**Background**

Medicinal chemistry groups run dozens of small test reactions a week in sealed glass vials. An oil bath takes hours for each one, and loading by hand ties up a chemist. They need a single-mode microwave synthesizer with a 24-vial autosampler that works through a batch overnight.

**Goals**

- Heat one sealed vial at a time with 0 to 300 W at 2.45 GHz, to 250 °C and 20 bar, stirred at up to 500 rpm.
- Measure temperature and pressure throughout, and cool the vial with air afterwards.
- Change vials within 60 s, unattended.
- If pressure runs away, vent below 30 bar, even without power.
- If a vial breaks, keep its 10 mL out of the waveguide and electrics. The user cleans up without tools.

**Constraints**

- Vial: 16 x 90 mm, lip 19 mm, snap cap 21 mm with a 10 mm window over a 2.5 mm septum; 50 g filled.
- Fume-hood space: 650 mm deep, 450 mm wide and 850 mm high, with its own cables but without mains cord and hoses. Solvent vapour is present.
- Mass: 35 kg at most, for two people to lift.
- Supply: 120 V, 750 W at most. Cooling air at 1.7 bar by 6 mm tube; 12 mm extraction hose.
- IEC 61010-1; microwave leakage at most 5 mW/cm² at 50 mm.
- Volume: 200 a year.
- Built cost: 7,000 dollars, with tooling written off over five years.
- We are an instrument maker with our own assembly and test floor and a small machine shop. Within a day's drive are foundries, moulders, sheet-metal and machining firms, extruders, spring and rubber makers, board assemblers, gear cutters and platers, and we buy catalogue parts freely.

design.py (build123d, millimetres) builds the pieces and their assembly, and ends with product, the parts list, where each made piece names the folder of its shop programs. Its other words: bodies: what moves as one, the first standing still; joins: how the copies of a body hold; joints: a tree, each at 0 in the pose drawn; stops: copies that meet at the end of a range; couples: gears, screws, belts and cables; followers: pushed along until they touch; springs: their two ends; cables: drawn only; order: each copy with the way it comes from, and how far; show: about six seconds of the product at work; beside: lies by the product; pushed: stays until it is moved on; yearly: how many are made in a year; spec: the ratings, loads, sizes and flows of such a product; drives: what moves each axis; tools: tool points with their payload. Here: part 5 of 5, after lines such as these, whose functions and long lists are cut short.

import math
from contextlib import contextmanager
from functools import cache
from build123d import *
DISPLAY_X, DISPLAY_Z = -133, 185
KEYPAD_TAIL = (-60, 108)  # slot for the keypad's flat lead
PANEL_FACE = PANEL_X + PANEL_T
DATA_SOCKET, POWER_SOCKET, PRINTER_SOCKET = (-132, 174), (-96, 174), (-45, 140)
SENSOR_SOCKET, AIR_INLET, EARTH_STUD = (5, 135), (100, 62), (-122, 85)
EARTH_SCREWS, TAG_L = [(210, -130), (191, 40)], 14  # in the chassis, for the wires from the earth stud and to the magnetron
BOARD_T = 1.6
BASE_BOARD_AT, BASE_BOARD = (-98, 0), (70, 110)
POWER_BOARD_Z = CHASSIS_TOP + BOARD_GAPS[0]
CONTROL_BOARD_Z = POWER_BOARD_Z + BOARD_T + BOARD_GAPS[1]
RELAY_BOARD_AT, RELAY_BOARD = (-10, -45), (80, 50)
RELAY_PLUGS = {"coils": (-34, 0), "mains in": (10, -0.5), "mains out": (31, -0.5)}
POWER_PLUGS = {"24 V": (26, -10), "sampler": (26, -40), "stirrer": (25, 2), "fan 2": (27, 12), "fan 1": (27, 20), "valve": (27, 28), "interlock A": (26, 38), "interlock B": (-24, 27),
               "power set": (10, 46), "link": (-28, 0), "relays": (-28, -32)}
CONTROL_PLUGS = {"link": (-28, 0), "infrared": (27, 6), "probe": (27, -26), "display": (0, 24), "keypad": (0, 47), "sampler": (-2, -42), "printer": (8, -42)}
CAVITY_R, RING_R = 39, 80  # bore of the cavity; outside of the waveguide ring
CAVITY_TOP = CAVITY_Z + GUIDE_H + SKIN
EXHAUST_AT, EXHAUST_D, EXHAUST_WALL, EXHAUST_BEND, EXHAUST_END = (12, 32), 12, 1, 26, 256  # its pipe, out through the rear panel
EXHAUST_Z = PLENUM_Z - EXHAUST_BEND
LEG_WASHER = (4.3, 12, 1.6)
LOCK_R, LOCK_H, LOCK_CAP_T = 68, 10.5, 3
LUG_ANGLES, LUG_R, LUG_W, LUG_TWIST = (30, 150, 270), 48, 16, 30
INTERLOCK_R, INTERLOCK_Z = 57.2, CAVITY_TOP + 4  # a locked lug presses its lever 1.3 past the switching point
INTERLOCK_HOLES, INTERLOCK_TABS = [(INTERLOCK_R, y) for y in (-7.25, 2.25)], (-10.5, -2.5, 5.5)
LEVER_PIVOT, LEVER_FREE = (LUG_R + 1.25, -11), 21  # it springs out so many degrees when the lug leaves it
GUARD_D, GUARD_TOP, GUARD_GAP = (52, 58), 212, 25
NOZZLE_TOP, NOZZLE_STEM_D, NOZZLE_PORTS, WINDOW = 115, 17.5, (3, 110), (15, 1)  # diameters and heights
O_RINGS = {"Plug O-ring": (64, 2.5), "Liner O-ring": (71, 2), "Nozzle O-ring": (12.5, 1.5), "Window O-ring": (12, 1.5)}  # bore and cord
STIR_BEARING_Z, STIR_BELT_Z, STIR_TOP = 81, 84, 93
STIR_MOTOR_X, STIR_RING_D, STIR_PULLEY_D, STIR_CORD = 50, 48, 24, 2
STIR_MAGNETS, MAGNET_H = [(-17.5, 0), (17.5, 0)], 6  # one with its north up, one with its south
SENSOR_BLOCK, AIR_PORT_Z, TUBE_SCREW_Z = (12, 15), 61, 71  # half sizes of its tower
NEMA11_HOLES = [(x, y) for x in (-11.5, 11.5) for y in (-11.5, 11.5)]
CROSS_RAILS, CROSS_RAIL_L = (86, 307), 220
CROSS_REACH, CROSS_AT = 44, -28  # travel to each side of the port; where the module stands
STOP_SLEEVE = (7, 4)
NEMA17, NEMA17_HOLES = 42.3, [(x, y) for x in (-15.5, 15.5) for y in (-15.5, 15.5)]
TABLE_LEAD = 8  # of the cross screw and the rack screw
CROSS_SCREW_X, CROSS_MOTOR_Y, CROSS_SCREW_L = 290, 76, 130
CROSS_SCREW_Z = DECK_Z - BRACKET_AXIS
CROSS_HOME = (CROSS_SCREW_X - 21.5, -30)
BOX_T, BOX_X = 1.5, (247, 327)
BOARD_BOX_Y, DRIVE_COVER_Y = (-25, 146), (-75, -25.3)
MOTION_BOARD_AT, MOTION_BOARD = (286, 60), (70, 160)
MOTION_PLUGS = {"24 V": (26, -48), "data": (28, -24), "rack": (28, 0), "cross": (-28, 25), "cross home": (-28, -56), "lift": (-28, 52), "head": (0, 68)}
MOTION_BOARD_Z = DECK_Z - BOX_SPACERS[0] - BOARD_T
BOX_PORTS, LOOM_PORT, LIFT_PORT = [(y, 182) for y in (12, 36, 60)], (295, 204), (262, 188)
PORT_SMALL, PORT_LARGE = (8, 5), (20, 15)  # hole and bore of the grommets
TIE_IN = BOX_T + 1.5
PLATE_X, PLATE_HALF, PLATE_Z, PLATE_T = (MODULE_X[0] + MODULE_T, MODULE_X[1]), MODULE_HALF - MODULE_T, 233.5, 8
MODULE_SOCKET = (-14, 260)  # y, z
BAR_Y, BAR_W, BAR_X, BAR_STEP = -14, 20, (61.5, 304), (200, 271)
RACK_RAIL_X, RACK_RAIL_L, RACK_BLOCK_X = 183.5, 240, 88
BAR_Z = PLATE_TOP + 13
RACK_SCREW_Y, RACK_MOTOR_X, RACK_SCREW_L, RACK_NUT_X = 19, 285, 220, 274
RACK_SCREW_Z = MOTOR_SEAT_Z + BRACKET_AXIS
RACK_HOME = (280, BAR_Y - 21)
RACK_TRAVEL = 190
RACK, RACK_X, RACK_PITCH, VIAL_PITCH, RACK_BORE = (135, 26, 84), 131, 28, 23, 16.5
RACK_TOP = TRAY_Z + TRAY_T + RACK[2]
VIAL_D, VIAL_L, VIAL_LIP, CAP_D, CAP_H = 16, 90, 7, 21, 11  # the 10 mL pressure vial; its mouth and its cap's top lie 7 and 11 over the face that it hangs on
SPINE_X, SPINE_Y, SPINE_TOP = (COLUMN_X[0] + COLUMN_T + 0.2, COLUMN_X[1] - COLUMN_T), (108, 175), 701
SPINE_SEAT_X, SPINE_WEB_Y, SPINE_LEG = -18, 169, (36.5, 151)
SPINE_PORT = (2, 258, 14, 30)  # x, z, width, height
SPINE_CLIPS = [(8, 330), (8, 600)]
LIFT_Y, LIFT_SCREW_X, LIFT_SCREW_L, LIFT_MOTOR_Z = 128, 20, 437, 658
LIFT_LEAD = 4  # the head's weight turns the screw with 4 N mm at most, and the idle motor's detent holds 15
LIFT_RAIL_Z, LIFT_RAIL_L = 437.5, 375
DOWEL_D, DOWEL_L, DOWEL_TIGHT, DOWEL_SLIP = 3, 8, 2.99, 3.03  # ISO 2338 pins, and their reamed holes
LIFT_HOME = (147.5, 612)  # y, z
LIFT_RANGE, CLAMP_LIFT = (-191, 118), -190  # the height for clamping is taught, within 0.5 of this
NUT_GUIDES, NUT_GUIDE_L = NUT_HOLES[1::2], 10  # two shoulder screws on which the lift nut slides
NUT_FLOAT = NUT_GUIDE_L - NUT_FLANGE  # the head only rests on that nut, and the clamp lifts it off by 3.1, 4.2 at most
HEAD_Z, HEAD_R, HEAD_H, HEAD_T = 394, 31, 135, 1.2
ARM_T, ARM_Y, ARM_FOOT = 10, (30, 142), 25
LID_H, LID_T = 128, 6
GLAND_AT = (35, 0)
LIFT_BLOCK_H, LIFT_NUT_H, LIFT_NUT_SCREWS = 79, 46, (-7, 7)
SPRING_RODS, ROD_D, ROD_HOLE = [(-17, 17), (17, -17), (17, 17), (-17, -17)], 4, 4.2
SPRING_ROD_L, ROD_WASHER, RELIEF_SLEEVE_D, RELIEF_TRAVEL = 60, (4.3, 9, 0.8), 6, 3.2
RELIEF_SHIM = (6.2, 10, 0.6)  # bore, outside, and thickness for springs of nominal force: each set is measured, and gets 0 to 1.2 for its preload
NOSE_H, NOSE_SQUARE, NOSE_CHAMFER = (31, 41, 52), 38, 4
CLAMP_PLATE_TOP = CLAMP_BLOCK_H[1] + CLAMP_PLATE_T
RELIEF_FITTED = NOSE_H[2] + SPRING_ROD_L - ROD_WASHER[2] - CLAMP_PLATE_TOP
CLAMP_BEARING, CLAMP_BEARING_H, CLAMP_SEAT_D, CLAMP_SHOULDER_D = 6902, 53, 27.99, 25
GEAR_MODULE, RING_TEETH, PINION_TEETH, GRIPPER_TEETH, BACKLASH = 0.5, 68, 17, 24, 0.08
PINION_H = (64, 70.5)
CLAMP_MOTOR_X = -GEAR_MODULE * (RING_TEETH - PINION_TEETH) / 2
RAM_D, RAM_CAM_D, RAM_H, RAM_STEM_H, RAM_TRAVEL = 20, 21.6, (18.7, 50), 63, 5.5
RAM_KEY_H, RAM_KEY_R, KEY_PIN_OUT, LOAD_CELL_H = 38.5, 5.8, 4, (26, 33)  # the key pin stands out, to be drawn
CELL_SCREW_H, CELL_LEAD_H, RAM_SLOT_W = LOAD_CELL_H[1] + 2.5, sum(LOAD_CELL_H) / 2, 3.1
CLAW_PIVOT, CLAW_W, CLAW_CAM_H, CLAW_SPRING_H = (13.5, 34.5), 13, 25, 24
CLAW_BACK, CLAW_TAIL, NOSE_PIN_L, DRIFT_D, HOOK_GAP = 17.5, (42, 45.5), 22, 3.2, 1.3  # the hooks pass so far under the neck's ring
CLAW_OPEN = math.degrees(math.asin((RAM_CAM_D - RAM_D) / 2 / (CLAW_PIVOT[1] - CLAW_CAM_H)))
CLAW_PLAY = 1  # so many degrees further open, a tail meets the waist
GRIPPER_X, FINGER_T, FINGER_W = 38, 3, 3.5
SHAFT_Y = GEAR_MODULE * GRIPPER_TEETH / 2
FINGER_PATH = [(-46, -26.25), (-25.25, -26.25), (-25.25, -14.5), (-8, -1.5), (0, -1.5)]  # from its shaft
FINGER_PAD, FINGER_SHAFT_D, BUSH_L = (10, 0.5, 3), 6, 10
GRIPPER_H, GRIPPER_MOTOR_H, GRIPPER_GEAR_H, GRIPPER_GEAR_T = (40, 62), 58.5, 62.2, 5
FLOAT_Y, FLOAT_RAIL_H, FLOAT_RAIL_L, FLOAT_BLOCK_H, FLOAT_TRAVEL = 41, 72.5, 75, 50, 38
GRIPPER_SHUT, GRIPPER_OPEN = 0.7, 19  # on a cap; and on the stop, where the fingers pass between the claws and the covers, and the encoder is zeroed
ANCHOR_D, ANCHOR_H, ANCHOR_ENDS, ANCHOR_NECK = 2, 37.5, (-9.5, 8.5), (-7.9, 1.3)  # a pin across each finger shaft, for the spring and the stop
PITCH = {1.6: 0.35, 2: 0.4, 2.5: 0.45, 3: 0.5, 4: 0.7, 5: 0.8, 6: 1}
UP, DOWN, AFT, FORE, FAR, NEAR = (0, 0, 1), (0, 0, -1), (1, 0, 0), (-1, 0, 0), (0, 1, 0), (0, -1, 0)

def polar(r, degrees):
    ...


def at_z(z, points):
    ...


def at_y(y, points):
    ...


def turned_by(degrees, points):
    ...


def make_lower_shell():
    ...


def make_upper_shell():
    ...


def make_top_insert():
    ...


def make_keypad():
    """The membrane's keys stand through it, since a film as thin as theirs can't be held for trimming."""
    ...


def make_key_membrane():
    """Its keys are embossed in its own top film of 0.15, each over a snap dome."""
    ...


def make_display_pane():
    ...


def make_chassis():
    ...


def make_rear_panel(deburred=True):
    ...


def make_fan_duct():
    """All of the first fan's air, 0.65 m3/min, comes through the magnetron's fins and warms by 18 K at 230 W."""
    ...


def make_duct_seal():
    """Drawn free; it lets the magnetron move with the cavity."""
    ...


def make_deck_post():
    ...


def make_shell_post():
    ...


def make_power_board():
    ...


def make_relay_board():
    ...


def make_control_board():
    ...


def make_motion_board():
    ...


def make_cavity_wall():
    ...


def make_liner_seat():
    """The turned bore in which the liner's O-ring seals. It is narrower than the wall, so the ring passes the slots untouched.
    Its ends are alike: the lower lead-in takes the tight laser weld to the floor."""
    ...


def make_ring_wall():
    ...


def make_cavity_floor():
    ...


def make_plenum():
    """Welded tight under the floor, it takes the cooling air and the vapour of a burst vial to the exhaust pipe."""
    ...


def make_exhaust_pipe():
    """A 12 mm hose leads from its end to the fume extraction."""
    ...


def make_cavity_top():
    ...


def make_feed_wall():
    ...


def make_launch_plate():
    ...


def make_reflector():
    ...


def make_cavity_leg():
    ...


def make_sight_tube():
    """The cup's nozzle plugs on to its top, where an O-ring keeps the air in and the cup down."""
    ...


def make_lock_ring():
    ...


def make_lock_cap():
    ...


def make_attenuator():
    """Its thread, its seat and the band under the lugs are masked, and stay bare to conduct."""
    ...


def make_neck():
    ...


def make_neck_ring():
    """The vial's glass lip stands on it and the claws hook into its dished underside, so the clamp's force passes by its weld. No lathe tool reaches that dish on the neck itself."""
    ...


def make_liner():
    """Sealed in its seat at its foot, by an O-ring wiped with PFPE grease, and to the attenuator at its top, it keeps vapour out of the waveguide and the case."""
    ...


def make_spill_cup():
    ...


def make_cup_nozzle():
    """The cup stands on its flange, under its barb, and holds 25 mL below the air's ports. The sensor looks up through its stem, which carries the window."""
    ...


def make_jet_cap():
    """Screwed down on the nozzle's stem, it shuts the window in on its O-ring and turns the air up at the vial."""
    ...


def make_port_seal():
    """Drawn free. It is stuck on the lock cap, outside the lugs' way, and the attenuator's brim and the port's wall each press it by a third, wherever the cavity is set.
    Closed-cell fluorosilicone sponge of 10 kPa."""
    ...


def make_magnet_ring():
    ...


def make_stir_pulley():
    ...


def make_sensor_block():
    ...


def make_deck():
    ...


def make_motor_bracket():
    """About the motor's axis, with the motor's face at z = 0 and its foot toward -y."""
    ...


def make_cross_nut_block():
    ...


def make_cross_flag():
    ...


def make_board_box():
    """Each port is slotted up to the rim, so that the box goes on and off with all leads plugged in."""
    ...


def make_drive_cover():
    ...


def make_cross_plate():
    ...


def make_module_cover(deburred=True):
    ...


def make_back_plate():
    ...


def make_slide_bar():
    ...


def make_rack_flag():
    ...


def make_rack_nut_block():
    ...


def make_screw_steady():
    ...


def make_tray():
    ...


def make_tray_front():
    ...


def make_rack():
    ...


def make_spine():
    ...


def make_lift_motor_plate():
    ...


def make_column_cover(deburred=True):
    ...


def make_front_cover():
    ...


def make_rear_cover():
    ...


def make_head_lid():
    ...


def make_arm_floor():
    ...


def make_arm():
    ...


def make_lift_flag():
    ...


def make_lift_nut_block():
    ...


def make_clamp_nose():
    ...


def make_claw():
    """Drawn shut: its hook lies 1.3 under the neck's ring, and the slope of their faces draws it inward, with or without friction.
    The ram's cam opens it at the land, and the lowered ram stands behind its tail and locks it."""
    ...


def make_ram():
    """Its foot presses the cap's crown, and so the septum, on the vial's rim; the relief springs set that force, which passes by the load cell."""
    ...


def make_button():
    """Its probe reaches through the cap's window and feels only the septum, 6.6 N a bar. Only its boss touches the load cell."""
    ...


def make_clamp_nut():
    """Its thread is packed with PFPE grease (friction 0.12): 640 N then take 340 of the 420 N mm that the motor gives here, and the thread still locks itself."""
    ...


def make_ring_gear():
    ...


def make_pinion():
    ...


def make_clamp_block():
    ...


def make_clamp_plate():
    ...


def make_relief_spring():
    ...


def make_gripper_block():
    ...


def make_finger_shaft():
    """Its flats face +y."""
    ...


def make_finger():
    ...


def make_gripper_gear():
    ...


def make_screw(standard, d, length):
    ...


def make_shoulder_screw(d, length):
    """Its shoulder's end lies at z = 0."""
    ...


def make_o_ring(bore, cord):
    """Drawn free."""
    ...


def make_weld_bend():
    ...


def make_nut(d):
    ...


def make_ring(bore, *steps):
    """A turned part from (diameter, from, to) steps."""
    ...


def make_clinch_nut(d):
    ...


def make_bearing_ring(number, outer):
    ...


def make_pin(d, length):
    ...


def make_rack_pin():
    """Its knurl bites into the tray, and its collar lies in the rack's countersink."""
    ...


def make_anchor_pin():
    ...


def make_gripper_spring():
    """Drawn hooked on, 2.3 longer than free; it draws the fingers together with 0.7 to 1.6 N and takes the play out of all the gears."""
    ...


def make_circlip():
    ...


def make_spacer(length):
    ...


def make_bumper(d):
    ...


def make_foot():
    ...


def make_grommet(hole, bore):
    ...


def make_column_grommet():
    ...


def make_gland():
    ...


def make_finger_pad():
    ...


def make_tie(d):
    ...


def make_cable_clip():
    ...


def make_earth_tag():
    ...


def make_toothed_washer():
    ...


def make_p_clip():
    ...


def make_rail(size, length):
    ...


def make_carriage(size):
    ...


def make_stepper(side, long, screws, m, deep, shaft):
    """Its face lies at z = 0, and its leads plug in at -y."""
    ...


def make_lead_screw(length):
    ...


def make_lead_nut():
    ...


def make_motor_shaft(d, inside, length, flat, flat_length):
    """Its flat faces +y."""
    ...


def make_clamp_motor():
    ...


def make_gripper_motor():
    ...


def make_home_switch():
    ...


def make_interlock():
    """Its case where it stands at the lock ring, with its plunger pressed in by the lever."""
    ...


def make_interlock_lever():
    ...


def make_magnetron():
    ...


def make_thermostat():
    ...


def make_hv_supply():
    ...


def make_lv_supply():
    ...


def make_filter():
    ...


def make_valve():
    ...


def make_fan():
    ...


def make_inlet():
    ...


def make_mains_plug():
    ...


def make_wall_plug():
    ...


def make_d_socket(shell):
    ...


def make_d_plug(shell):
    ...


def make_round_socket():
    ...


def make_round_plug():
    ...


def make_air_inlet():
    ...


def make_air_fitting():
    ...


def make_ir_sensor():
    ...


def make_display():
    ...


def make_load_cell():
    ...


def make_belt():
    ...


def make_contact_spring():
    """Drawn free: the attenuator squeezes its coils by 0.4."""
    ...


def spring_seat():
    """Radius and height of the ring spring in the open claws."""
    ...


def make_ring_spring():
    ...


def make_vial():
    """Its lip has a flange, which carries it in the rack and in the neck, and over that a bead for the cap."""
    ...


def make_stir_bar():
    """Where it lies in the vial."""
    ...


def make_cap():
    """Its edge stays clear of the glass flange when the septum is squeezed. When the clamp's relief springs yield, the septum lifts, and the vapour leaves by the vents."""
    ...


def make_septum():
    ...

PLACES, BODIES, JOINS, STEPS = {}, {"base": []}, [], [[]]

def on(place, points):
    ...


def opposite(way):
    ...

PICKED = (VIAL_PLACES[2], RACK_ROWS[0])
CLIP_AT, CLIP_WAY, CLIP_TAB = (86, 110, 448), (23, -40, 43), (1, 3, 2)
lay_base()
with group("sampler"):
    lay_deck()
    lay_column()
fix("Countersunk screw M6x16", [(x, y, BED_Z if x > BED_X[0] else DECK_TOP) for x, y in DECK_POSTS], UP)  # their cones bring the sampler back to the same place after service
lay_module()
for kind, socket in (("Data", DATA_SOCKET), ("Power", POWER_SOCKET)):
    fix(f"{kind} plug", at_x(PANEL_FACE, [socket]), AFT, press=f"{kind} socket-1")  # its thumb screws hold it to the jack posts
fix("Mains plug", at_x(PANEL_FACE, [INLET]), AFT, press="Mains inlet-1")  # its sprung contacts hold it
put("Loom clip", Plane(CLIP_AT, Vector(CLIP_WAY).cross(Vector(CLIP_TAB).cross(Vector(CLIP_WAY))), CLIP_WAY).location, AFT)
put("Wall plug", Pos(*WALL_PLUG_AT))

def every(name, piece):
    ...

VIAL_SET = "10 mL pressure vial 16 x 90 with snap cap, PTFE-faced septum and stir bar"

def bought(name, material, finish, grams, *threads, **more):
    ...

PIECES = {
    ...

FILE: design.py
    "Vial cap": bought(VIAL_SET, "PP", "#e4e0d6 plastic", 0.8),
}


# ---------------------------------------------------------------- wiring

def cable(d, finish, *points):
    """A point is (x, y, z) on the base, or that and a body, or that and the way in which the cable runs there."""
    line, through = [Vector(p[:3]) for p in points], []
    for k, point in enumerate(points):
        legs = [(line[j + 1] - line[j]).normalized() for j in (k - 1, k) if 0 <= j < len(line) - 1]
        body = next((v for v in point[3:] if isinstance(v, str)), "base")
        way = next((Vector(v) for v in point[3:] if not isinstance(v, str)), legs[0] + legs[-1]).normalized()
        through.append([body, [round(v, 2) for v in line[k]], [round(v, 3) for v in way]])
    return {"d": d, "finish": finish, "through": through}


def in_head(*points):
    return [(x, y, HEAD_Z + h, *more, "head") for x, y, h, *more in points]


def in_module(*points):
    return [(x, CROSS_AT + y, z, *more, "cross slide") for x, y, z, *more in points]


def into_the_box(port):
    return [(BOX_X[1] - inward, *BOX_PORTS[port], FORE) for inward in (0, TIE_IN + 3)]


def tag_end(copy):
    return on(PLACES["Earth tag"][copy - 1], [(0, TAG_L - 1, 0.4)])[0]


def off_the_switch(angle, tab):
    """From an interlock switch's terminal out of its pocket."""
    return at_z(INTERLOCK_Z + 3.2, turned_by(angle, [(r, INTERLOCK_TABS[tab]) for r in (INTERLOCK_R + 6, LOCK_R + 2)]))


def round_the_ring(start, end, r):
    """Over the waveguide, from one angle to another."""
    return at_z(INTERLOCK_Z + 3.2, [polar(r, start + (end - start) * k / 5) for k in range(6)])


BLACK, GREY, BROWN, BLUE, RED, EARTH = "black rubber", "#7c7b76 plastic", "#6b4226 plastic", "#2a56b0 plastic", "#b5261e plastic", "#7fae3a plastic"
POWER, RELAY, CONTROL, MOTION = [{name: (x + u, y + v, z + BOARD_T) for name, (u, v) in plugs.items()} for plugs, (x, y), z in (
    (POWER_PLUGS, BASE_BOARD_AT, POWER_BOARD_Z), (RELAY_PLUGS, RELAY_BOARD_AT, POWER_BOARD_Z), (CONTROL_PLUGS, BASE_BOARD_AT, CONTROL_BOARD_Z), (MOTION_PLUGS, MOTION_BOARD_AT, MOTION_BOARD_Z))]
LOOM_END = (LOOM_PORT[0], BOARD_BOX_Y[1] - 6, LOOM_PORT[1])


def slide(name, on, at, axis, travel, moves=None, **more):
    return {"name": name, "type": "slide", "on": on, "moves": moves or name, "at": list(at), "axis": list(axis), "range": list(travel), **more}


def hinge(name, on, at, axis, moves=None, **more):
    return {"name": name, "type": "hinge", "on": on, "moves": moves or name, "at": list(at), "axis": list(axis), **more}


def lead_screw(axis, lead):
    return {"follows": f"{axis.lower()} screw", "drive": axis.lower(), "ratio": -360 / lead, "between": [f"{axis} screw-1", f"{axis} nut-1"], "unit": True}


CROSS_RANGE = (-CROSS_REACH - CROSS_AT, CROSS_REACH - CROSS_AT)
ON_THE_GUARD = GUARD_TOP - (HEAD_Z + FINGER_PATH[0][1] - FINGER_W / 2)  # the lift at which the open fingers land on the attenuator's guard

if __name__ == "__main__":
    assembly = Compound(children=[
        *every("Lower shell", make_lower_shell()),  # Lower shell
        *every("Chassis", make_chassis()),  # Chassis
        *every("Power board", make_power_board()),  # Power board
        *every("Relay board", make_relay_board()),  # Relay board
        *every("Control board", make_control_board()),  # Control board
        *every("Cavity floor", make_cavity_floor()),  # Cavity floor
        *every("Sight tube", make_sight_tube()),  # Sight tube
        *every("Liner seat", make_liner_seat()),  # Liner seat
        *every("Cavity wall", make_cavity_wall()),  # Cavity wall
        *every("Ring wall", make_ring_wall()),  # Ring wall
        *every("Reflector", make_reflector()),  # Reflector
        *every("Feed wall", make_feed_wall()),  # Feed wall
        *every("Cavity top", make_cavity_top()),  # Cavity top
        *every("Launch plate", make_launch_plate()),  # Launch plate
        *every("Cavity leg", make_cavity_leg()),  # Cavity leg
        *every("Plenum", make_plenum()),  # Plenum
        *every("Exhaust pipe", make_exhaust_pipe()),  # Exhaust pipe
        *every("Lock ring", make_lock_ring()),  # Lock ring
        *every("Lock cap", make_lock_cap()),  # Lock cap
        *every("Magnet ring", make_magnet_ring()),  # Magnet ring
        *every("Sensor block", make_sensor_block()),  # Sensor block
        *every("Stir pulley", make_stir_pulley()),  # Stir pulley
        *every("Rear panel", make_rear_panel()),  # Rear panel
        *every("Fan duct", make_fan_duct()),  # Fan duct
        *every("Duct seal", make_duct_seal()),  # Duct seal
        *every("Shell post", make_shell_post()),  # Shell post
        *every("Deck post", make_deck_post()),  # Deck post
        *every("Upper shell", make_upper_shell()),  # Upper shell
        *every("Keypad", make_keypad()),  # Keypad
        *every("Display pane", make_display_pane()),  # Display pane
        *every("Top insert", make_top_insert()),  # Top insert
        *every("Port seal", make_port_seal()),  # Port seal
        *every("Liner", make_liner()),  # Liner
        *every("Spill cup", make_spill_cup()),  # Spill cup
        *every("Cup nozzle", make_cup_nozzle()),  # Cup nozzle
        *every("Jet cap", make_jet_cap()),  # Jet cap
        *every("Attenuator", make_attenuator()),  # Attenuator
        *every("Neck", make_neck()),  # Neck
        *every("Neck ring", make_neck_ring()),  # Neck ring
        *every("Deck", make_deck()),  # Deck
        *every("Motor bracket", make_motor_bracket()),  # Motor bracket
        *every("Cross nut block", make_cross_nut_block()),  # Cross nut block
        *every("Cross flag", make_cross_flag()),  # Cross flag
        *every("Motion board", make_motion_board()),  # Motion board
        *every("Board box", make_board_box()),  # Board box
        *every("Drive cover", make_drive_cover()),  # Drive cover
        *every("Spine", make_spine()),  # Spine
        *every("Arm", make_arm()),  # Arm
        *every("Lift flag", make_lift_flag()),  # Lift flag
        *every("Lift nut block", make_lift_nut_block()),  # Lift nut block
        *every("Clamp nose", make_clamp_nose()),  # Clamp nose
        *every("Ram", make_ram()),  # Ram
        *every("Button", make_button()),  # Button
        *every("Claw", make_claw()),  # Claw
        *every("Clamp block", make_clamp_block()),  # Clamp block
        *every("Clamp nut", make_clamp_nut()),  # Clamp nut
        *every("Ring gear", make_ring_gear()),  # Ring gear
        *every("Clamp plate", make_clamp_plate()),  # Clamp plate
        *every("Relief spring", make_relief_spring()),  # Relief spring
        *every("Pinion", make_pinion()),  # Pinion
        *every("Gripper block", make_gripper_block()),  # Gripper block
        *every("Gripper gear", make_gripper_gear()),  # Gripper gear
        *every("Finger shaft", make_finger_shaft()),  # Finger shaft
        *every("Finger", make_finger()),  # Finger
        *every("Arm floor", make_arm_floor()),  # Arm floor
        *every("Head lid", make_head_lid()),  # Head lid
        *every("Front cover", make_front_cover()),  # Front cover
        *every("Rear cover", make_rear_cover()),  # Rear cover
        *every("Lift motor plate", make_lift_motor_plate()),  # Lift motor plate
        *every("Column cover", make_column_cover()),  # Column cover
        *every("Cross plate", make_cross_plate()),  # Cross plate
        *every("Screw steady", make_screw_steady()),  # Screw steady
        *every("Slide bar", make_slide_bar()),  # Slide bar
        *every("Rack flag", make_rack_flag()),  # Rack flag
        *every("Rack nut block", make_rack_nut_block()),  # Rack nut block
        *every("Module cover", make_module_cover()),  # Module cover
        *every("Back plate", make_back_plate()),  # Back plate
        *every("Tray", make_tray()),  # Tray
        *every("Tray front", make_tray_front()),  # Tray front
        *every("Rack", make_rack()),  # Rack
        *every("24 V supply", make_lv_supply()),  # 24 V supply
        *every("Air fitting", make_air_fitting()),  # Air fitting
        *every("Air inlet", make_air_inlet()),  # Air inlet
        *every("Air valve", make_valve()),  # Air valve
        *every("Anchor pin", make_anchor_pin()),  # Anchor pin
        *every("Bearing 6802 inner", make_bearing_ring(6802, outer=False)),  # Bearing 6802 inner
        *every("Bearing 6802 outer", make_bearing_ring(6802, outer=True)),  # Bearing 6802 outer
        *every("Bearing 688 inner", make_bearing_ring(688, outer=False)),  # Bearing 688 inner
        *every("Bearing 688 outer", make_bearing_ring(688, outer=True)),  # Bearing 688 outer
        *every("Bearing 6902 inner", make_bearing_ring(6902, outer=False)),  # Bearing 6902 inner
        *every("Bearing 6902 outer", make_bearing_ring(6902, outer=True)),  # Bearing 6902 outer
        *every("Bumper", make_bumper(10)),  # Bumper
        *every("Bush", make_ring(FINGER_SHAFT_D + 0.01, (9, 0, BUSH_L))),  # Bush
        *every("Button screw M3x5", make_screw("ISO7380", 3, 5)),  # Button screw M3x5
        *every("Button screw M3x6", make_screw("ISO7380", 3, 6)),  # Button screw M3x6
        *every("Button screw M3x8", make_screw("ISO7380", 3, 8)),  # Button screw M3x8
        *every("Button screw M4x10", make_screw("ISO7380", 4, 10)),  # Button screw M4x10
        *every("Button screw M4x12", make_screw("ISO7380", 4, 12)),  # Button screw M4x12
        *every("Button screw M4x20", make_screw("ISO7380", 4, 20)),  # Button screw M4x20
        *every("Button screw M6x12", make_screw("ISO7380", 6, 12)),  # Button screw M6x12
        *every("Cable clip", make_cable_clip()),  # Cable clip
        *every("Cable tie", make_tie(5)),  # Cable tie
        *every("Cap screw M1.6x3", make_screw("ISO4762", 1.6, 3)),  # Cap screw M1.6x3
        *every("Cap screw M2.5x6", make_screw("ISO4762", 2.5, 6)),  # Cap screw M2.5x6
        *every("Cap screw M2x6", make_screw("ISO4762", 2, 6)),  # Cap screw M2x6
        *every("Cap screw M3x10", make_screw("ISO4762", 3, 10)),  # Cap screw M3x10
        *every("Cap screw M3x12", make_screw("ISO4762", 3, 12)),  # Cap screw M3x12
        *every("Cap screw M3x25", make_screw("ISO4762", 3, 25)),  # Cap screw M3x25
        *every("Cap screw M3x8", make_screw("ISO4762", 3, 8)),  # Cap screw M3x8
        *every("Cap screw M4x16", make_screw("ISO4762", 4, 16)),  # Cap screw M4x16
        *every("Cap screw M5x20", make_screw("ISO4762", 5, 20)),  # Cap screw M5x20
        *every("Circlip", make_circlip()),  # Circlip
        *every("Clamp motor", make_clamp_motor()),  # Clamp motor
        *every("Clamp motor shaft", make_motor_shaft(4, 5.95, 12, 1.5, 8)),  # Clamp motor shaft
        *every("Claw pin", make_pin(DOWEL_D, NOSE_PIN_L)),  # Claw pin
        *every("Clinch nut M3", make_clinch_nut(3)),  # Clinch nut M3
        *every("Clinch nut M4", make_clinch_nut(4)),  # Clinch nut M4
        *every("Column grommet", make_column_grommet()),  # Column grommet
        *every("Contact spring", make_contact_spring()),  # Contact spring
        *every("Countersunk screw M3x8", make_screw("ISO10642", 3, 8)),  # Countersunk screw M3x8
        *every("Countersunk screw M4x12", make_screw("ISO10642", 4, 12)),  # Countersunk screw M4x12
        *every("Countersunk screw M4x16", make_screw("ISO10642", 4, 16)),  # Countersunk screw M4x16
        *every("Countersunk screw M6x16", make_screw("ISO10642", 6, 16)),  # Countersunk screw M6x16
        *every("Cross carriage", make_carriage(9)),  # Cross carriage
        *every("Cross motor", make_stepper(NEMA17, 34, NEMA17_HOLES, 3, 4.5, 8)),  # Cross motor
        *every("Cross nut", make_lead_nut()),  # Cross nut
        *every("Cross rail", make_rail(9, CROSS_RAIL_L)),  # Cross rail
        *every("Cross screw", make_lead_screw(CROSS_SCREW_L)),  # Cross screw
        *every("Data plug", make_d_plug("E")),  # Data plug
        *every("Data socket", make_d_socket("E")),  # Data socket
        *every("Display", make_display()),  # Display
        *every("Dowel", make_pin(DOWEL_D, DOWEL_L)),  # Dowel
        *every("Earth tag", make_earth_tag()),  # Earth tag
        *every("Fan", make_fan()),  # Fan
        *every("Finger pad", make_finger_pad()),  # Finger pad
        *every("Float carriage", make_carriage(7)),  # Float carriage
        *every("Float rail", make_rail(7, FLOAT_RAIL_L)),  # Float rail
        *every("Foot", make_foot()),  # Foot
        *every("Gland", make_gland()),  # Gland
        *every("Gripper motor", make_gripper_motor()),  # Gripper motor
        *every("Gripper motor shaft", make_motor_shaft(3, 3.95, 10, 1, 8)),  # Gripper motor shaft
        *every("Gripper spring", make_gripper_spring()),  # Gripper spring
        *every("High-voltage supply", make_hv_supply()),  # High-voltage supply
        *every("Home switch", make_home_switch()),  # Home switch
        *every("Infrared sensor", make_ir_sensor()),  # Infrared sensor
        *every("Interlock lever", make_interlock_lever()),  # Interlock lever
        *every("Interlock switch", make_interlock()),  # Interlock switch
        *every("Key membrane", make_key_membrane()),  # Key membrane
        *every("Key pin", make_pin(DOWEL_D, NOSE_PIN_L)),  # Key pin
        *every("Large grommet", make_grommet(*PORT_LARGE)),  # Large grommet
        *every("Lift carriage", make_carriage(12)),  # Lift carriage
        *every("Lift motor", make_stepper(NEMA17, 40, NEMA17_HOLES, 3, 4.5, 8)),  # Lift motor
        *every("Lift nut", make_lead_nut()),  # Lift nut
        *every("Lift rail", make_rail(12, LIFT_RAIL_L)),  # Lift rail
        *every("Lift screw", make_lead_screw(LIFT_SCREW_L)),  # Lift screw
        *every("Liner O-ring", make_o_ring(*O_RINGS["Liner O-ring"])),  # Liner O-ring
        *every("Load cell", make_load_cell()),  # Load cell
        *every("Loom clip", make_p_clip()),  # Loom clip
        *every("Loom tie", make_tie(14)),  # Loom tie
        *every("Magnet", make_ring(0, (10, 0, MAGNET_H))),  # Magnet
        *every("Magnetron", make_magnetron()),  # Magnetron
        *every("Mains filter", make_filter()),  # Mains filter
        *every("Mains inlet", make_inlet()),  # Mains inlet
        *every("Mains plug", make_mains_plug()),  # Mains plug
        *every("Nozzle O-ring", make_o_ring(*O_RINGS["Nozzle O-ring"])),  # Nozzle O-ring
        *every("Nut guide", make_shoulder_screw(3, NUT_GUIDE_L)),  # Nut guide
        *every("Nut M3", make_nut(3)),  # Nut M3
        *every("Nut M4", make_nut(4)),  # Nut M4
        *every("Pan screw M2.5x8", make_screw("ISO7045", 2.5, 8)),  # Pan screw M2.5x8
        *every("Pan screw M2x10", make_screw("ISO7045", 2, 10)),  # Pan screw M2x10
        *every("Pan screw M3x6", make_screw("ISO7045", 3, 6)),  # Pan screw M3x6
        *every("Pan screw M4x30", make_screw("ISO7045", 4, 30)),  # Pan screw M4x30
        *every("Pan screw M4x35", make_screw("ISO7045", 4, 35)),  # Pan screw M4x35
        *every("Pan screw M4x6", make_screw("ISO7045", 4, 6)),  # Pan screw M4x6
        *every("Pan screw M4x8", make_screw("ISO7045", 4, 8)),  # Pan screw M4x8
        *every("Plug O-ring", make_o_ring(*O_RINGS["Plug O-ring"])),  # Plug O-ring
        *every("Power plug", make_d_plug("A")),  # Power plug
        *every("Power socket", make_d_socket("A")),  # Power socket
        *every("Printer socket", make_d_socket("B")),  # Printer socket
        *every("Rack carriage", make_carriage(12)),  # Rack carriage
        *every("Rack motor", make_stepper(NEMA17, 34, NEMA17_HOLES, 3, 4.5, 8)),  # Rack motor
        *every("Rack nut", make_lead_nut()),  # Rack nut
        *every("Rack pin", make_rack_pin()),  # Rack pin
        *every("Rack rail", make_rail(12, RACK_RAIL_L)),  # Rack rail
        *every("Rack screw", make_lead_screw(RACK_SCREW_L)),  # Rack screw
        *every("Relief shim", make_ring(RELIEF_SHIM[0], (RELIEF_SHIM[1], 0, RELIEF_SHIM[2]))),  # Relief shim
        *every("Relief sleeve", make_ring(ROD_HOLE, (RELIEF_SLEEVE_D, 0, RELIEF_FITTED - RELIEF_TRAVEL))),  # Relief sleeve
        *every("Ring spring", make_ring_spring()),  # Ring spring
        *every("Round plug", make_round_plug()),  # Round plug
        *every("Round socket", make_round_socket()),  # Round socket
        *every("Septum", make_septum()),  # Septum
        *every("Set screw M3x4", make_screw("ISO4026", 3, 4)),  # Set screw M3x4
        *every("Small bumper", make_bumper(6)),  # Small bumper
        *every("Small grommet", make_grommet(*PORT_SMALL)),  # Small grommet
        *every("Spacer 40", make_spacer(40)),  # Spacer 40
        *every("Spacer 5", make_spacer(5)),  # Spacer 5
        *every("Spacer 55", make_spacer(55)),  # Spacer 55
        *every("Spring rod", make_shoulder_screw(ROD_D, SPRING_ROD_L)),  # Spring rod
        *every("Stir bar", make_stir_bar()),  # Stir bar
        *every("Stir belt", make_belt()),  # Stir belt
        *every("Stir motor", make_stepper(28, 32, NEMA11_HOLES, 2.5, 2.5, 5)),  # Stir motor
        *every("Stir motor shaft", make_motor_shaft(5, 9.95, 20, 2, 15)),  # Stir motor shaft
        *every("Stop sleeve", make_ring(3.2, (STOP_SLEEVE[0], 0, STOP_SLEEVE[1]))),  # Stop sleeve
        *every("Stud M4x12", make_ring(0, (4, 0, 12))),  # Stud M4x12
        *every("Tapping screw 2.2x6.5", make_screw("TAPPING", 2.2, 6.5)),  # Tapping screw 2.2x6.5
        *every("Thermostat", make_thermostat()),  # Thermostat
        *every("Thick washer", make_ring(LEG_WASHER[0], (LEG_WASHER[1], 0, LEG_WASHER[2]))),  # Thick washer
        *every("Thin nut M12", make_nut(12)),  # Thin nut M12
        *every("Threaded insert M4", make_ring(4, (5, -8, 0))),  # Threaded insert M4
        *every("Toothed washer", make_toothed_washer()),  # Toothed washer
        *every("Vial", make_vial()),  # Vial
        *every("Vial cap", make_cap()),  # Vial cap
        *every("Wall plug", make_wall_plug()),  # Wall plug
        *every("Washer M4", make_ring(ROD_WASHER[0], (ROD_WASHER[1], 0, ROD_WASHER[2]))),  # Washer M4
        *every("Weld bend", make_weld_bend()),  # Weld bend
        *every("Window", make_ring(0, (WINDOW[0], 0, WINDOW[1]))),  # Window
        *every("Window O-ring", make_o_ring(*O_RINGS["Window O-ring"])),  # Window O-ring
    ])

product = {
    "name": "Microwave synthesizer with 24-vial autosampler",
    "yearly": 200,
    "pieces": PIECES,
    "bodies": BODIES,
    "joins": JOINS,

    "joints": [
        slide("cross", "base", (CROSS_SCREW_X, CROSS_AT, PLATE_Z), FAR, CROSS_RANGE, "cross slide"),
        slide("rack", "cross slide", (RACK_BLOCK_X, CROSS_AT + BAR_Y, BAR_Z), AFT, (-RACK_TRAVEL, 0), "tray", after={"lift": 25}),
        # The float has no drive: the open fingers land on the attenuator's guard, which pushes them up while the head goes on down
        slide("lift", "base", (SPINE_SEAT_X, LIFT_Y, HEAD_Z + LIFT_BLOCK_H), UP, LIFT_RANGE, "head", after={"gripper": GRIPPER_OPEN, "float": FLOAT_TRAVEL}),
        slide("float", "head", (ARM_T / 2, FLOAT_Y, HEAD_Z + FLOAT_BLOCK_H), UP, (0, FLOAT_TRAVEL), "gripper", after={"gripper": GRIPPER_OPEN}),
        hinge("gripper", "gripper", (GRIPPER_X, SHAFT_Y, HEAD_Z + GRIPPER_H[0]), DOWN, "far finger", range=[-1, GRIPPER_OPEN]),
        hinge("near finger", "gripper", (GRIPPER_X, -SHAFT_Y, HEAD_Z + GRIPPER_H[0]), DOWN),
        hinge("gripper drive", "gripper", (GRIPPER_X, 3 * SHAFT_Y, HEAD_Z + GRIPPER_MOTOR_H), DOWN),
        slide("clamp", "head", (0, 0, HEAD_Z + RAM_KEY_H), DOWN, (0, RAM_TRAVEL), "ram"),
        # With a vial under it, the last of the ram's stroke and any excess pressure part the nose from the block, and the head rises off its nut.
        slide("relief", "head", (0, 0, HEAD_Z + NOSE_H[2]), DOWN, (0, RELIEF_TRAVEL), "nose", after={"clamp": RAM_TRAVEL}),
        slide("nut float", "head", (LIFT_SCREW_X, LIFT_Y, HEAD_Z + LIFT_NUT_H), DOWN, (0, NUT_FLOAT), "lift nut", holds_by=["Lift nut-1", "Lift screw-1"]),
        hinge("clamp nut", "head", (0, 0, HEAD_Z + CLAMP_BEARING_H), UP),
        hinge("clamp pinion", "head", (CLAMP_MOTOR_X, 0, HEAD_Z + PINION_H[1]), UP),
        *[hinge(f"claw {k + 1}", "nose", (*polar(CLAW_PIVOT[0], 90 * k), HEAD_Z + CLAW_PIVOT[1]), (*polar(1, 90 * k + 90), 0), range=[-CLAW_PLAY, CLAW_OPEN]) for k in range(4)],
        hinge("cross screw", "base", (CROSS_SCREW_X, CROSS_MOTOR_Y, CROSS_SCREW_Z), FAR),
        hinge("rack screw", "cross slide", (RACK_MOTOR_X, CROSS_AT + RACK_SCREW_Y, RACK_SCREW_Z), AFT),
        hinge("lift screw", "base", (LIFT_SCREW_X, LIFT_Y, LIFT_MOTOR_Z), UP),
        hinge("stirrer", "base", (0, 0, STIR_BELT_Z), UP, "magnet ring"),
        hinge("stir pulley", "base", (STIR_MOTOR_X, 0, STIR_BELT_Z), UP),
        # Turned back, the attenuator pulls straight out, and cup and liner lift out after it
        hinge("twist lock", "base", (0, 0, CAVITY_TOP), UP, "attenuator", range=[-LUG_TWIST, 0], holds_by=["Contact spring-1", "Attenuator-1"]),
        *[hinge(f"interlock {k}", "base", (*turned_by(angle, [LEVER_PIVOT])[0], INTERLOCK_Z), UP, range=[0, LEVER_FREE]) for k, angle in enumerate(LUG_ANGLES, 1)],
        slide("vial", "tray", (RACK_X + PICKED[0], CROSS_AT + PICKED[1], RACK_TOP), UP, (0, VIAL_L), comes_out=True),
    ],
    "stops": [
        {"joint": "cross", "at": CROSS_RANGE[0], "between": ["Cross carriage-1", "Stop sleeve-1"]},
        {"joint": "cross", "at": CROSS_RANGE[1], "between": ["Cross carriage-2", "Stop sleeve-2"]},
        {"joint": "rack", "at": 0, "between": ["Rack nut block-1", "Small bumper-1"]},
        {"joint": "rack", "at": -RACK_TRAVEL, "between": ["Rack nut block-1", "Small bumper-2"]},
        {"joint": "lift", "at": LIFT_RANGE[0], "between": ["Arm-1", "Bumper-1"]},
        {"joint": "lift", "at": LIFT_RANGE[1], "between": ["Arm-1", "Bumper-2"]},
        {"joint": "gripper", "at": GRIPPER_OPEN, "between": ["Anchor pin-1", "Gripper block-1"]},
        {"joint": "clamp", "at": 0, "between": ["Ram-1", "Key pin-1"]},
        {"joint": "clamp", "at": RAM_TRAVEL, "between": ["Ram-1", "Key pin-1"]},
        {"joint": "relief", "at": 0, "between": ["Clamp nose-1", "Clamp block-1"]},
        {"joint": "relief", "at": RELIEF_TRAVEL, "between": ["Washer M4-1", "Relief sleeve-1"]},
        {"joint": "nut float", "at": 0, "between": ["Lift nut-1", "Lift nut block-1"]},
        {"joint": "nut float", "at": NUT_FLOAT, "between": ["Lift nut-1", "Nut guide-1"]},
        {"joint": "twist lock", "at": 0, "between": ["Attenuator-1", "Lock ring-1"]},
        {"joint": "twist lock", "at": -LUG_TWIST, "between": ["Attenuator-1", "Lock ring-1"]},
    ],
    "couples": [
        lead_screw("Cross", TABLE_LEAD), lead_screw("Rack", TABLE_LEAD), lead_screw("Lift", LIFT_LEAD),
        {"follows": "near finger", "drive": "gripper", "ratio": -1, "between": ["Gripper gear-3", "Gripper gear-2"]},
        {"follows": "gripper drive", "drive": "gripper", "ratio": -1, "between": ["Gripper gear-1", "Gripper gear-2"]},
        {"follows": "clamp nut", "drive": "clamp", "ratio": 360 / PITCH[6], "between": ["Clamp nut-1", "Ram-1"]},
        {"follows": "clamp pinion", "drive": "clamp nut", "ratio": RING_TEETH / PINION_TEETH, "between": ["Pinion-1", "Ring gear-1"]},
        {"follows": "stir pulley", "drive": "stirrer", "between": ["Stir pulley-1", "Magnet ring-1"], "belt": "Stir belt-1"},
    ],
    "followers": [{"joint": f"claw {k + 1}", "between": [f"Claw-{k + 1}", "Ram-1"], "pushed": True} for k in range(4)]  # open by the ram's cam, and shut by its land
    + [{"joint": f"interlock {k}", "between": [f"Interlock lever-{k}", "Attenuator-1"], "toward": 1} for k in (1, 2, 3)],
    # The ring spring lies round all four claws and draws each of them in
    "springs": [{"copy": "Ring spring-1", **{end: [f"claw {k}", [side * spring_seat()[0], 0, HEAD_Z + spring_seat()[1]]] for end, k, side in (("from", 1, 1), ("to", 3, -1))}},
                {"copy": "Gripper spring-1", **{end: [f"{name} finger", [GRIPPER_X + ANCHOR_NECK[0], side * (SHAFT_Y + ANCHOR_NECK[1] / 2), HEAD_Z + ANCHOR_H]]
                                                for end, name, side in (("from", "far", 1), ("to", "near", -1))}},
                *[{"copy": f"Relief spring-{k}", "from": ["head", [x, y, HEAD_Z + CLAMP_PLATE_TOP + RELIEF_SHIM[2]]], "to": ["nose", [x, y, HEAD_Z + CLAMP_PLATE_TOP + RELIEF_FITTED]]} for k, (x, y) in enumerate(SPRING_RODS, 1)]],
    "drives": [
        {"joint": "cross", "by": ["Cross motor-1", "Cross screw-1"], "rated": 40, "peak": 60, "speed": 50},
        {"joint": "rack", "by": ["Rack motor-1", "Rack screw-1"], "rated": 40, "peak": 60, "speed": 50},
        {"joint": "lift", "by": ["Lift motor-1", "Lift screw-1"], "rated": 100, "peak": 150, "speed": 50},
        {"joint": "gripper", "by": ["Gripper motor-1", "Gripper motor shaft-1"], "rated": 0.08, "peak": 0.15, "speed": 60},
        {"joint": "clamp", "by": ["Clamp motor-1", "Clamp motor shaft-1"], "rated": 640, "peak": 850, "speed": 1},
        {"joint": "stirrer", "by": ["Stir motor-1", "Stir motor shaft-1"], "rated": 0.03, "peak": 0.06, "speed": 3600},
    ],
    "tools": [{"on": "Finger-1", "at": [0, 0, HEAD_Z + FINGER_PATH[0][1]], "payload_kg": 0.05}],
    # Rails: 120 V 7 A from the inlet, through its fuse, switch and the filter, to the 24 V supply and to the relay board, which feeds the
    #   high-voltage supply (4 kV 0.2 A and 3.3 V 10 A to the magnetron). 24 V 6 A goes to the power board, which makes 5 V 1 A for the control
    #   board, and two rails for the sampler, on the 3W3 socket: 24 V for the drives (4 A fuse, stop relay) and 24 V for its logic (0.5 A fuse).
    #   The motion board makes 12 V 0.5 A from the first and 5 V 1 A from the second.
    # Stop: the stop key clears a latch on the control board, and only the start key sets it. The latch holds the stop relay, whose contact feeds
    #   all drives and both interlock loops. The controller reads the latch; fans, cooling air and the pressure reading go on.
    # Relay board: two sealed 16 A relays, one in the live and one in the neutral wire, an inrush limiter and a monitor of their output. One coil
    #   lies in series with the first interlock switch and the magnetron's thermostat, the other with the other two switches. The controller reads
    #   both loops, and before each run closes each relay alone: if the monitor then sees mains, the other has welded, and no run starts.
    # Power board: both fans, the air valve, the relays' drivers, the set point of the high-voltage supply, and two 0.67 A bridges for the stir motor.
    # Control board: display, keypad, infrared sensor and rear sockets.
    # Motion board: two 1.5 A bridges each for the cross motor (own lead) and the rack motor (grey module cable), and two of 1 A for the lift motor
    #   (column cable), each with its home switch; a 0.3 A three-phase bridge for the clamp motor, a 0.3 A bridge for the gripper motor, their encoders, and the load cell's
    #   converter (loom). These limits keep a stalled lift to about 150 N, and a stalled clamp or gripper within what its claws and gears bear.
    # Plugs: in the base and in the board box each lead has a series and a pin count of its own; only leads with the same pin-out (the two fans,
    #   the rack and lift motors, the mains into and out of the relay board, the two ends of a link) share one.
    # Earth: from the inlet to the rear panel's stud, on to the chassis, and from there to the magnetron and the cavity. The sampler has only 24 V.
    # The two blue lines are the air hoses. The leads of one plug are drawn as one cable
    "cables": [
        cable(7, BLACK, (268, -122, 122.5, AFT), (287, -117, 117), (289, -90, 105), (268, -45, 96), (262, 60, 70), (258, 170, 45), (200, 215, 40), (-60, 215, 45), (-232, 210, 47), (-313, 210, 41), (-372, 210, 24), (-404, 210, 11, FORE)),
        cable(2.4, BROWN, (201.5, -129, 121, FORE), (191, -118, 119), (190, -92, 114), (172, -81, 104), (135, -72, 78), (110, -50, 68), (84, -52, 66), (74, -54, 54, DOWN)),
        cable(2.4, BLUE, (201.5, -115, 121, FORE), (194, -107, 123), (193, -92, 119), (172, -81, 109), (135, -70, 83), (110, -46, 72), (84, -44, 68), (74, -42, 54, DOWN)),
        cable(2.4, EARTH, (201.5, -122, 126, FORE), (192, -132, 124), (192, -138, 108), (206, -128, 104), (222, -122, 108), (*tag_end(4), DOWN)),
        cable(2.4, EARTH, (*tag_end(5), DOWN), (*tag_end(1), DOWN)),
        cable(2.4, EARTH, (*tag_end(2), UP), (196, 42, 46), (188, 45, 62), (176, 38, 73), (168, 30, 71), (*tag_end(3), UP)),
        cable(4, GREY, (52, -54, 54, UP), (40, -54, 68), (12, -48, 64), (*RELAY["mains in"], DOWN)),
        cable(4, GREY, (58, -36, 54, UP), (72, -34, 72), (96, -34, 68), (106, -34, 40, DOWN)),
        cable(4, GREY, (*RELAY["mains out"], UP), (16, -56, 54), (-2, -64, 60), (-19, -74, 60), (-22, -96, 60), (-4, -117, 60), (24, -120, 60, AFT)),
        cable(3, GREY, (*POWER["relays"], UP), (-120, -33, 50), (-90, -28, 58), (-54, -38, 54), (*RELAY["coils"], DOWN)),
        *[cable(3.5, RED, (150 + k, -92, 100, FAR), (144 + k, -60, 84), (112 + k, -10, 78), (92 + k / 2, 40, 80 - k), (80, 80, 112 - k), (80, 96, 134 + k), (96, 98.5, 139 + k, AFT)) for k in (-5, 5)],
        cable(4, RED, (150, -34, 40, UP), (138, -30, 62), (100, -25, 62), (60, -24, 64), (0, -23, 66), (-54, -14, 52), (*POWER["24 V"], DOWN)),
        cable(1.5, GREY, (*POWER["link"], UP), (-137, 0, 50), (-140, 0, 70), (-133, 0, 81), (*CONTROL["link"], DOWN)),
        cable(2.5, BLACK, (*POWER["fan 1"], UP), (-56, 24, 46), (0, 45, 47), (60, 46, 55), (130, 44, 60), (184, 50, 68), (205, 45, 84), (209, 42, 99, UP)),
        cable(2.5, BLACK, (*POWER["fan 2"], UP), (-56, 19, 46), (0, 40, 44), (56, 28, 46), (76, 19, 53), (94, 12, 60), (130, 6, 60), (190, 1, 66), (205, 5, 72), (209, -2, 74, NEAR)),
        cable(2.5, BLACK, (*POWER["valve"], UP), (-56, 31, 43), (-26, 46, 42), (4, 92, 42), (50, 114, 46), (92, 128, 62), (126, 136, 66, AFT)),
        cable(3, BLACK, (*POWER["stirrer"], UP), (-54, 10, 43), (-20, 22, 40), (10, 20, 42), (26, 2, 45), (41, 0, 45, AFT)),
        cable(3, BLACK, (-6, 0, 35, FORE), (-32, -4, 44), (-48, 0, 72), (-60, 4, 85), (*CONTROL["infrared"], DOWN)),
        cable(1.6, RED, (*POWER["interlock A"], UP), (-58, 39, 45), (-24, 36, 54), (22, 48, 54), (68, 41, 68), (80, 44, 100), (79, 38, 176), (73, 30, 188), *off_the_switch(LUG_ANGLES[0], 0)[::-1]),
        cable(1.6, RED, *off_the_switch(LUG_ANGLES[0], -1), (68, 47, 188), (76, 53, 174), (94, 54, 100), (120, 48, 76), (143, 49.5, 78, AFT)),
        cable(1.6, RED, (143, 58.5, 78, FORE), (118, 58, 68), (70, 44, 66), (22, 52, 52), (-24, 38, 52), (-58, 36, 45), (*POWER["interlock A"], DOWN)),
        cable(1.6, RED, (*POWER["interlock B"], UP), (-120, 34, 48), (-100, 60, 58), (-80, 62, 92), (-70, 54, 170), (-65, 50, 187), *off_the_switch(LUG_ANGLES[1], 0)[::-1]),
        cable(1.6, RED, *off_the_switch(LUG_ANGLES[1], -1), *round_the_ring(LUG_ANGLES[1] + 14, LUG_ANGLES[2] - 18, LOCK_R + 8), *off_the_switch(LUG_ANGLES[2], 0)[::-1]),
        cable(1.6, RED, *off_the_switch(LUG_ANGLES[2], -1), (5, -78, INTERLOCK_Z + 3.2), *round_the_ring(LUG_ANGLES[2] - 5, LUG_ANGLES[1] + 6, RING_R + 3), (-74, 46, 172), (-84, 61, 92), (-102, 59, 56), (-122, 33, 47),
              (*POWER["interlock B"], DOWN)),
        cable(1.5, GREY, (*CONTROL["display"], UP), (-108, 22, 125), (-108, 20, DISPLAY_Z - BOARD_T, UP)),
        *[cable(1, GREY, (*Vector(CONTROL["keypad"]) - (y, 0, -1), FAR), (-97 - y, 62, 78), (-90 - y, 78 + y, 115), (-64 - y, 104 + y, 168), *[(KEYPAD_TAIL[0], KEYPAD_TAIL[1] + y, z, UP) for z in (195, 204.5)])
          for y in (-3, 3)],  # rows and columns, each to its own half of the plug
        *[cable(4, GREY, (*CONTROL[plug], UP), (-78 - 8 * k, -64, 104), (-44 - 5 * k, -92 - 5 * k, 152), (20, -98 - 6 * k, 172), (150, -98 - 6 * k, 174), *end) for k, (plug, end) in enumerate({
            "probe": [(172, -60, 156), (176, -12, 142), (200, 4, 136), (PANEL_FACE - 10, *SENSOR_SOCKET, AFT)], "printer": [(204, -92, 162), (212, -56, 144), (PANEL_FACE - 6, *PRINTER_SOCKET, AFT)],
            "sampler": [(PANEL_FACE - 6, *DATA_SOCKET, AFT)]}.items())],
        cable(4, RED, (*POWER["sampler"], UP), (-66, -43, 52), (-56, -62, 78), (-36, -86, 140), (20, -92, 162), (150, -92, 163), (200, -95, 172), (PANEL_FACE - 6, *POWER_SOCKET, AFT)),
        cable(2.5, BLACK, (*POWER["power set"], UP), (-92, 30, 58), (-92, -40, 60), (-70, -78, 58), (-20, -120, 50), (24, -132, 50, AFT)),
        cable(6, "#5a9bd4 plastic", (PANEL_FACE - 16, *AIR_INLET, FORE), (199, 108, 57), (184, 130, 43), (160, 136, 39, FORE)),
        cable(6, "#5a9bd4 plastic", (120, 136, 39, FORE), (98, 133, 43), (76, 118, 57), (45, 104, 61), (10, 86, 61), (0, 56, AIR_PORT_Z, NEAR), (0, 34, AIR_PORT_Z, NEAR)),
        cable(5, GREY, (289, *DATA_SOCKET, AFT), (314, -131, 177), (329, -126, 166), (317, -110, 142), (321, -90, 106), (343, -70, 63), (383, -50, 46), (397, -20, 58), (381, 20, 91), (342, 44, 112),
              (344, 38, 146), (346, 36, 174), *into_the_box(1), (*MOTION["data"], DOWN)),
        cable(5, GREY, (289, *POWER_SOCKET, AFT), (318, -97, 150), (337, -97, 110), (329, -80, 86), (312, -60, 106), (316, -30, 132), (342, 2, 148), (346, 12, 172), *into_the_box(0), (*MOTION["24 V"], DOWN)),
        cable(5, GREY, *in_module((344, *MODULE_SOCKET, AFT), (364, -14, 247)), (370, -42, 215), (364, -30, 175), (342, -10, 133), (321, 20, 106), (299, 60, 85), (276, 105, 72), (264, 150, 84), (290, 152, 108),
              (313, 110, 126), (326, 82, 142), (346, 66, 160), (345, 62, 177), *into_the_box(2), (*MOTION["rack"], DOWN)),
        cable(3, BLACK, (*MOTION["cross"], UP), (257, 100, 186), (273.8, 105, CROSS_SCREW_Z, AFT)),
        cable(2.5, BLACK, (*MOTION["cross home"], UP), (257.5, 3, 200), (260, 0, 211), (267, -6, 212.5), (CROSS_HOME[0], CROSS_HOME[1] + 14, 212.5, NEAR)),
        cable(2.5, BLACK, *in_module((313, *MODULE_SOCKET, FORE), (307.5, -14, 270), (308, -10, 290), (313, 10, 295), (314, RACK_SCREW_Y, 276.2, DOWN))),
        cable(2.5, BLACK, *in_module((313, -17, 258, FORE), (308.5, -24, 250), (305, -33, 246.5), (RACK_HOME[0] + 14, RACK_HOME[1], 246, FORE))),
        cable(5, GREY, (*MOTION["lift"], UP), *[(LIFT_PORT[0], BOARD_BOX_Y[1] - inward, LIFT_PORT[1], FAR) for inward in (TIE_IN + 3, 0)], (246, 184, 196), (180, 196, 212), (60, 204, 232), (10, 198, 248), (SPINE_PORT[0], SPINE_Y[1], SPINE_PORT[1], NEAR),
              (4, 158, 280, UP), *[(*p, UP) for p in at_y(SPINE_WEB_Y - 5, SPINE_CLIPS)], (20, 161, 660, UP), (LIFT_SCREW_X, LIFT_Y + 16.2, 693, NEAR)),
        cable(2.5, BLACK, (LIFT_SCREW_X - 4, LIFT_Y + 16.2, 693, FAR), (8, 158, 676), (5, 159, 652), (-6, 157, 645), (-13, 150, 638), (SPINE_SEAT_X + 4.5, LIFT_HOME[0], LIFT_HOME[1] + 14, DOWN)),
        cable(14, "#1c1c1e fabric", *in_head((15, -3, 225, (-1, -2, -1)), (21, -15, 204), (41, -10, 173)), (100, 50, 505), (108, 72, 484), (*CLIP_AT, opposite(CLIP_WAY)), (74, 132, 416), (70, 146, 370), (84, 156, 290),
              (140, 184, 232), (220, 214, 200), (280, 204, LOOM_PORT[1]), (LOOM_PORT[0], BOARD_BOX_Y[1] + 6, LOOM_PORT[1], NEAR), (*LOOM_END, NEAR)),
        cable(10, "#1c1c1e fabric", *in_head((*GLAND_AT, LID_H - 2, UP), (*GLAND_AT, HEAD_H + 24, UP), (33, 3, 188), (26, 9, 217), (15, -3, 225, (-1, -2, -1)))),
        cable(4, BLACK, (*LOOM_END, NEAR), (*MOTION["head"], DOWN)),
        cable(3, BLACK, *in_head((*GLAND_AT, LID_H - 2, DOWN), (26, 0, 111), (10, 0, 112), (CLAMP_MOTOR_X + 10.8, 0, 119, FORE))),
        cable(2, BLACK, *in_head((*GLAND_AT, LID_H - 2, DOWN), (27, -14, 110), (22, -22, 80), (19.5, -23, 46), (15, -22.5, 33), (12.5, -15, 28)), (7.5, -7.5, HEAD_Z + CELL_LEAD_H, (-1, 1, 0), "ram"),
              (4.6, -4.6, HEAD_Z + CELL_LEAD_H, "ram")),
        cable(2.5, BLACK, *in_head((*GLAND_AT, LID_H - 2, DOWN), (29, 12, 112), (25.5, 20, 94)), (24, 21, HEAD_Z + 44, "gripper"), (32, 18, HEAD_Z + 33.7, AFT, "gripper")),
    ],
    "order": STEPS[0],
    "show": [
        {"move": {"lift": 25, "gripper": 3.5}, "seconds": 0.4},
        {"move": {"rack": -RACK_X - PICKED[0], "cross": -CROSS_AT - PICKED[1]}, "seconds": 1},
        {"move": {"lift": 0}, "seconds": 0.3},
        {"move": {"gripper": GRIPPER_SHUT}, "seconds": 0.2},
        {"move": {"lift": VIAL_L, "vial": VIAL_L}, "seconds": 0.8},
        {"move": {"lift": 0, "vial": 0}, "seconds": 0.8},
        {"move": {"gripper": 3.5}, "seconds": 0.2},
        {"move": {"lift": 25}, "seconds": 0.3},
        {"move": {"rack": 0, "cross": 0, "gripper": GRIPPER_OPEN}, "seconds": 0.8},
        {"move": {"lift": ON_THE_GUARD}, "seconds": 0.9},
        {"move": {"lift": CLAMP_LIFT, "float": ON_THE_GUARD - CLAMP_LIFT}, "seconds": 0.3},
        {"move": {"clamp": RAM_TRAVEL, "stirrer": 720}, "seconds": 1},
    ],
    "beside": ["Wall plug-1"],
    "spec": {"size": [None, 381, 686], "grams": 31900, "volts": 120, "watts": 750,
             "flows": [{"of": "air", "bar": 1.7, "in": [0, SENSOR_BLOCK[1] + 10, AIR_PORT_Z], "out": [EXHAUST_END - 3, EXHAUST_AT[1], EXHAUST_Z], "bore": 2}]},
}
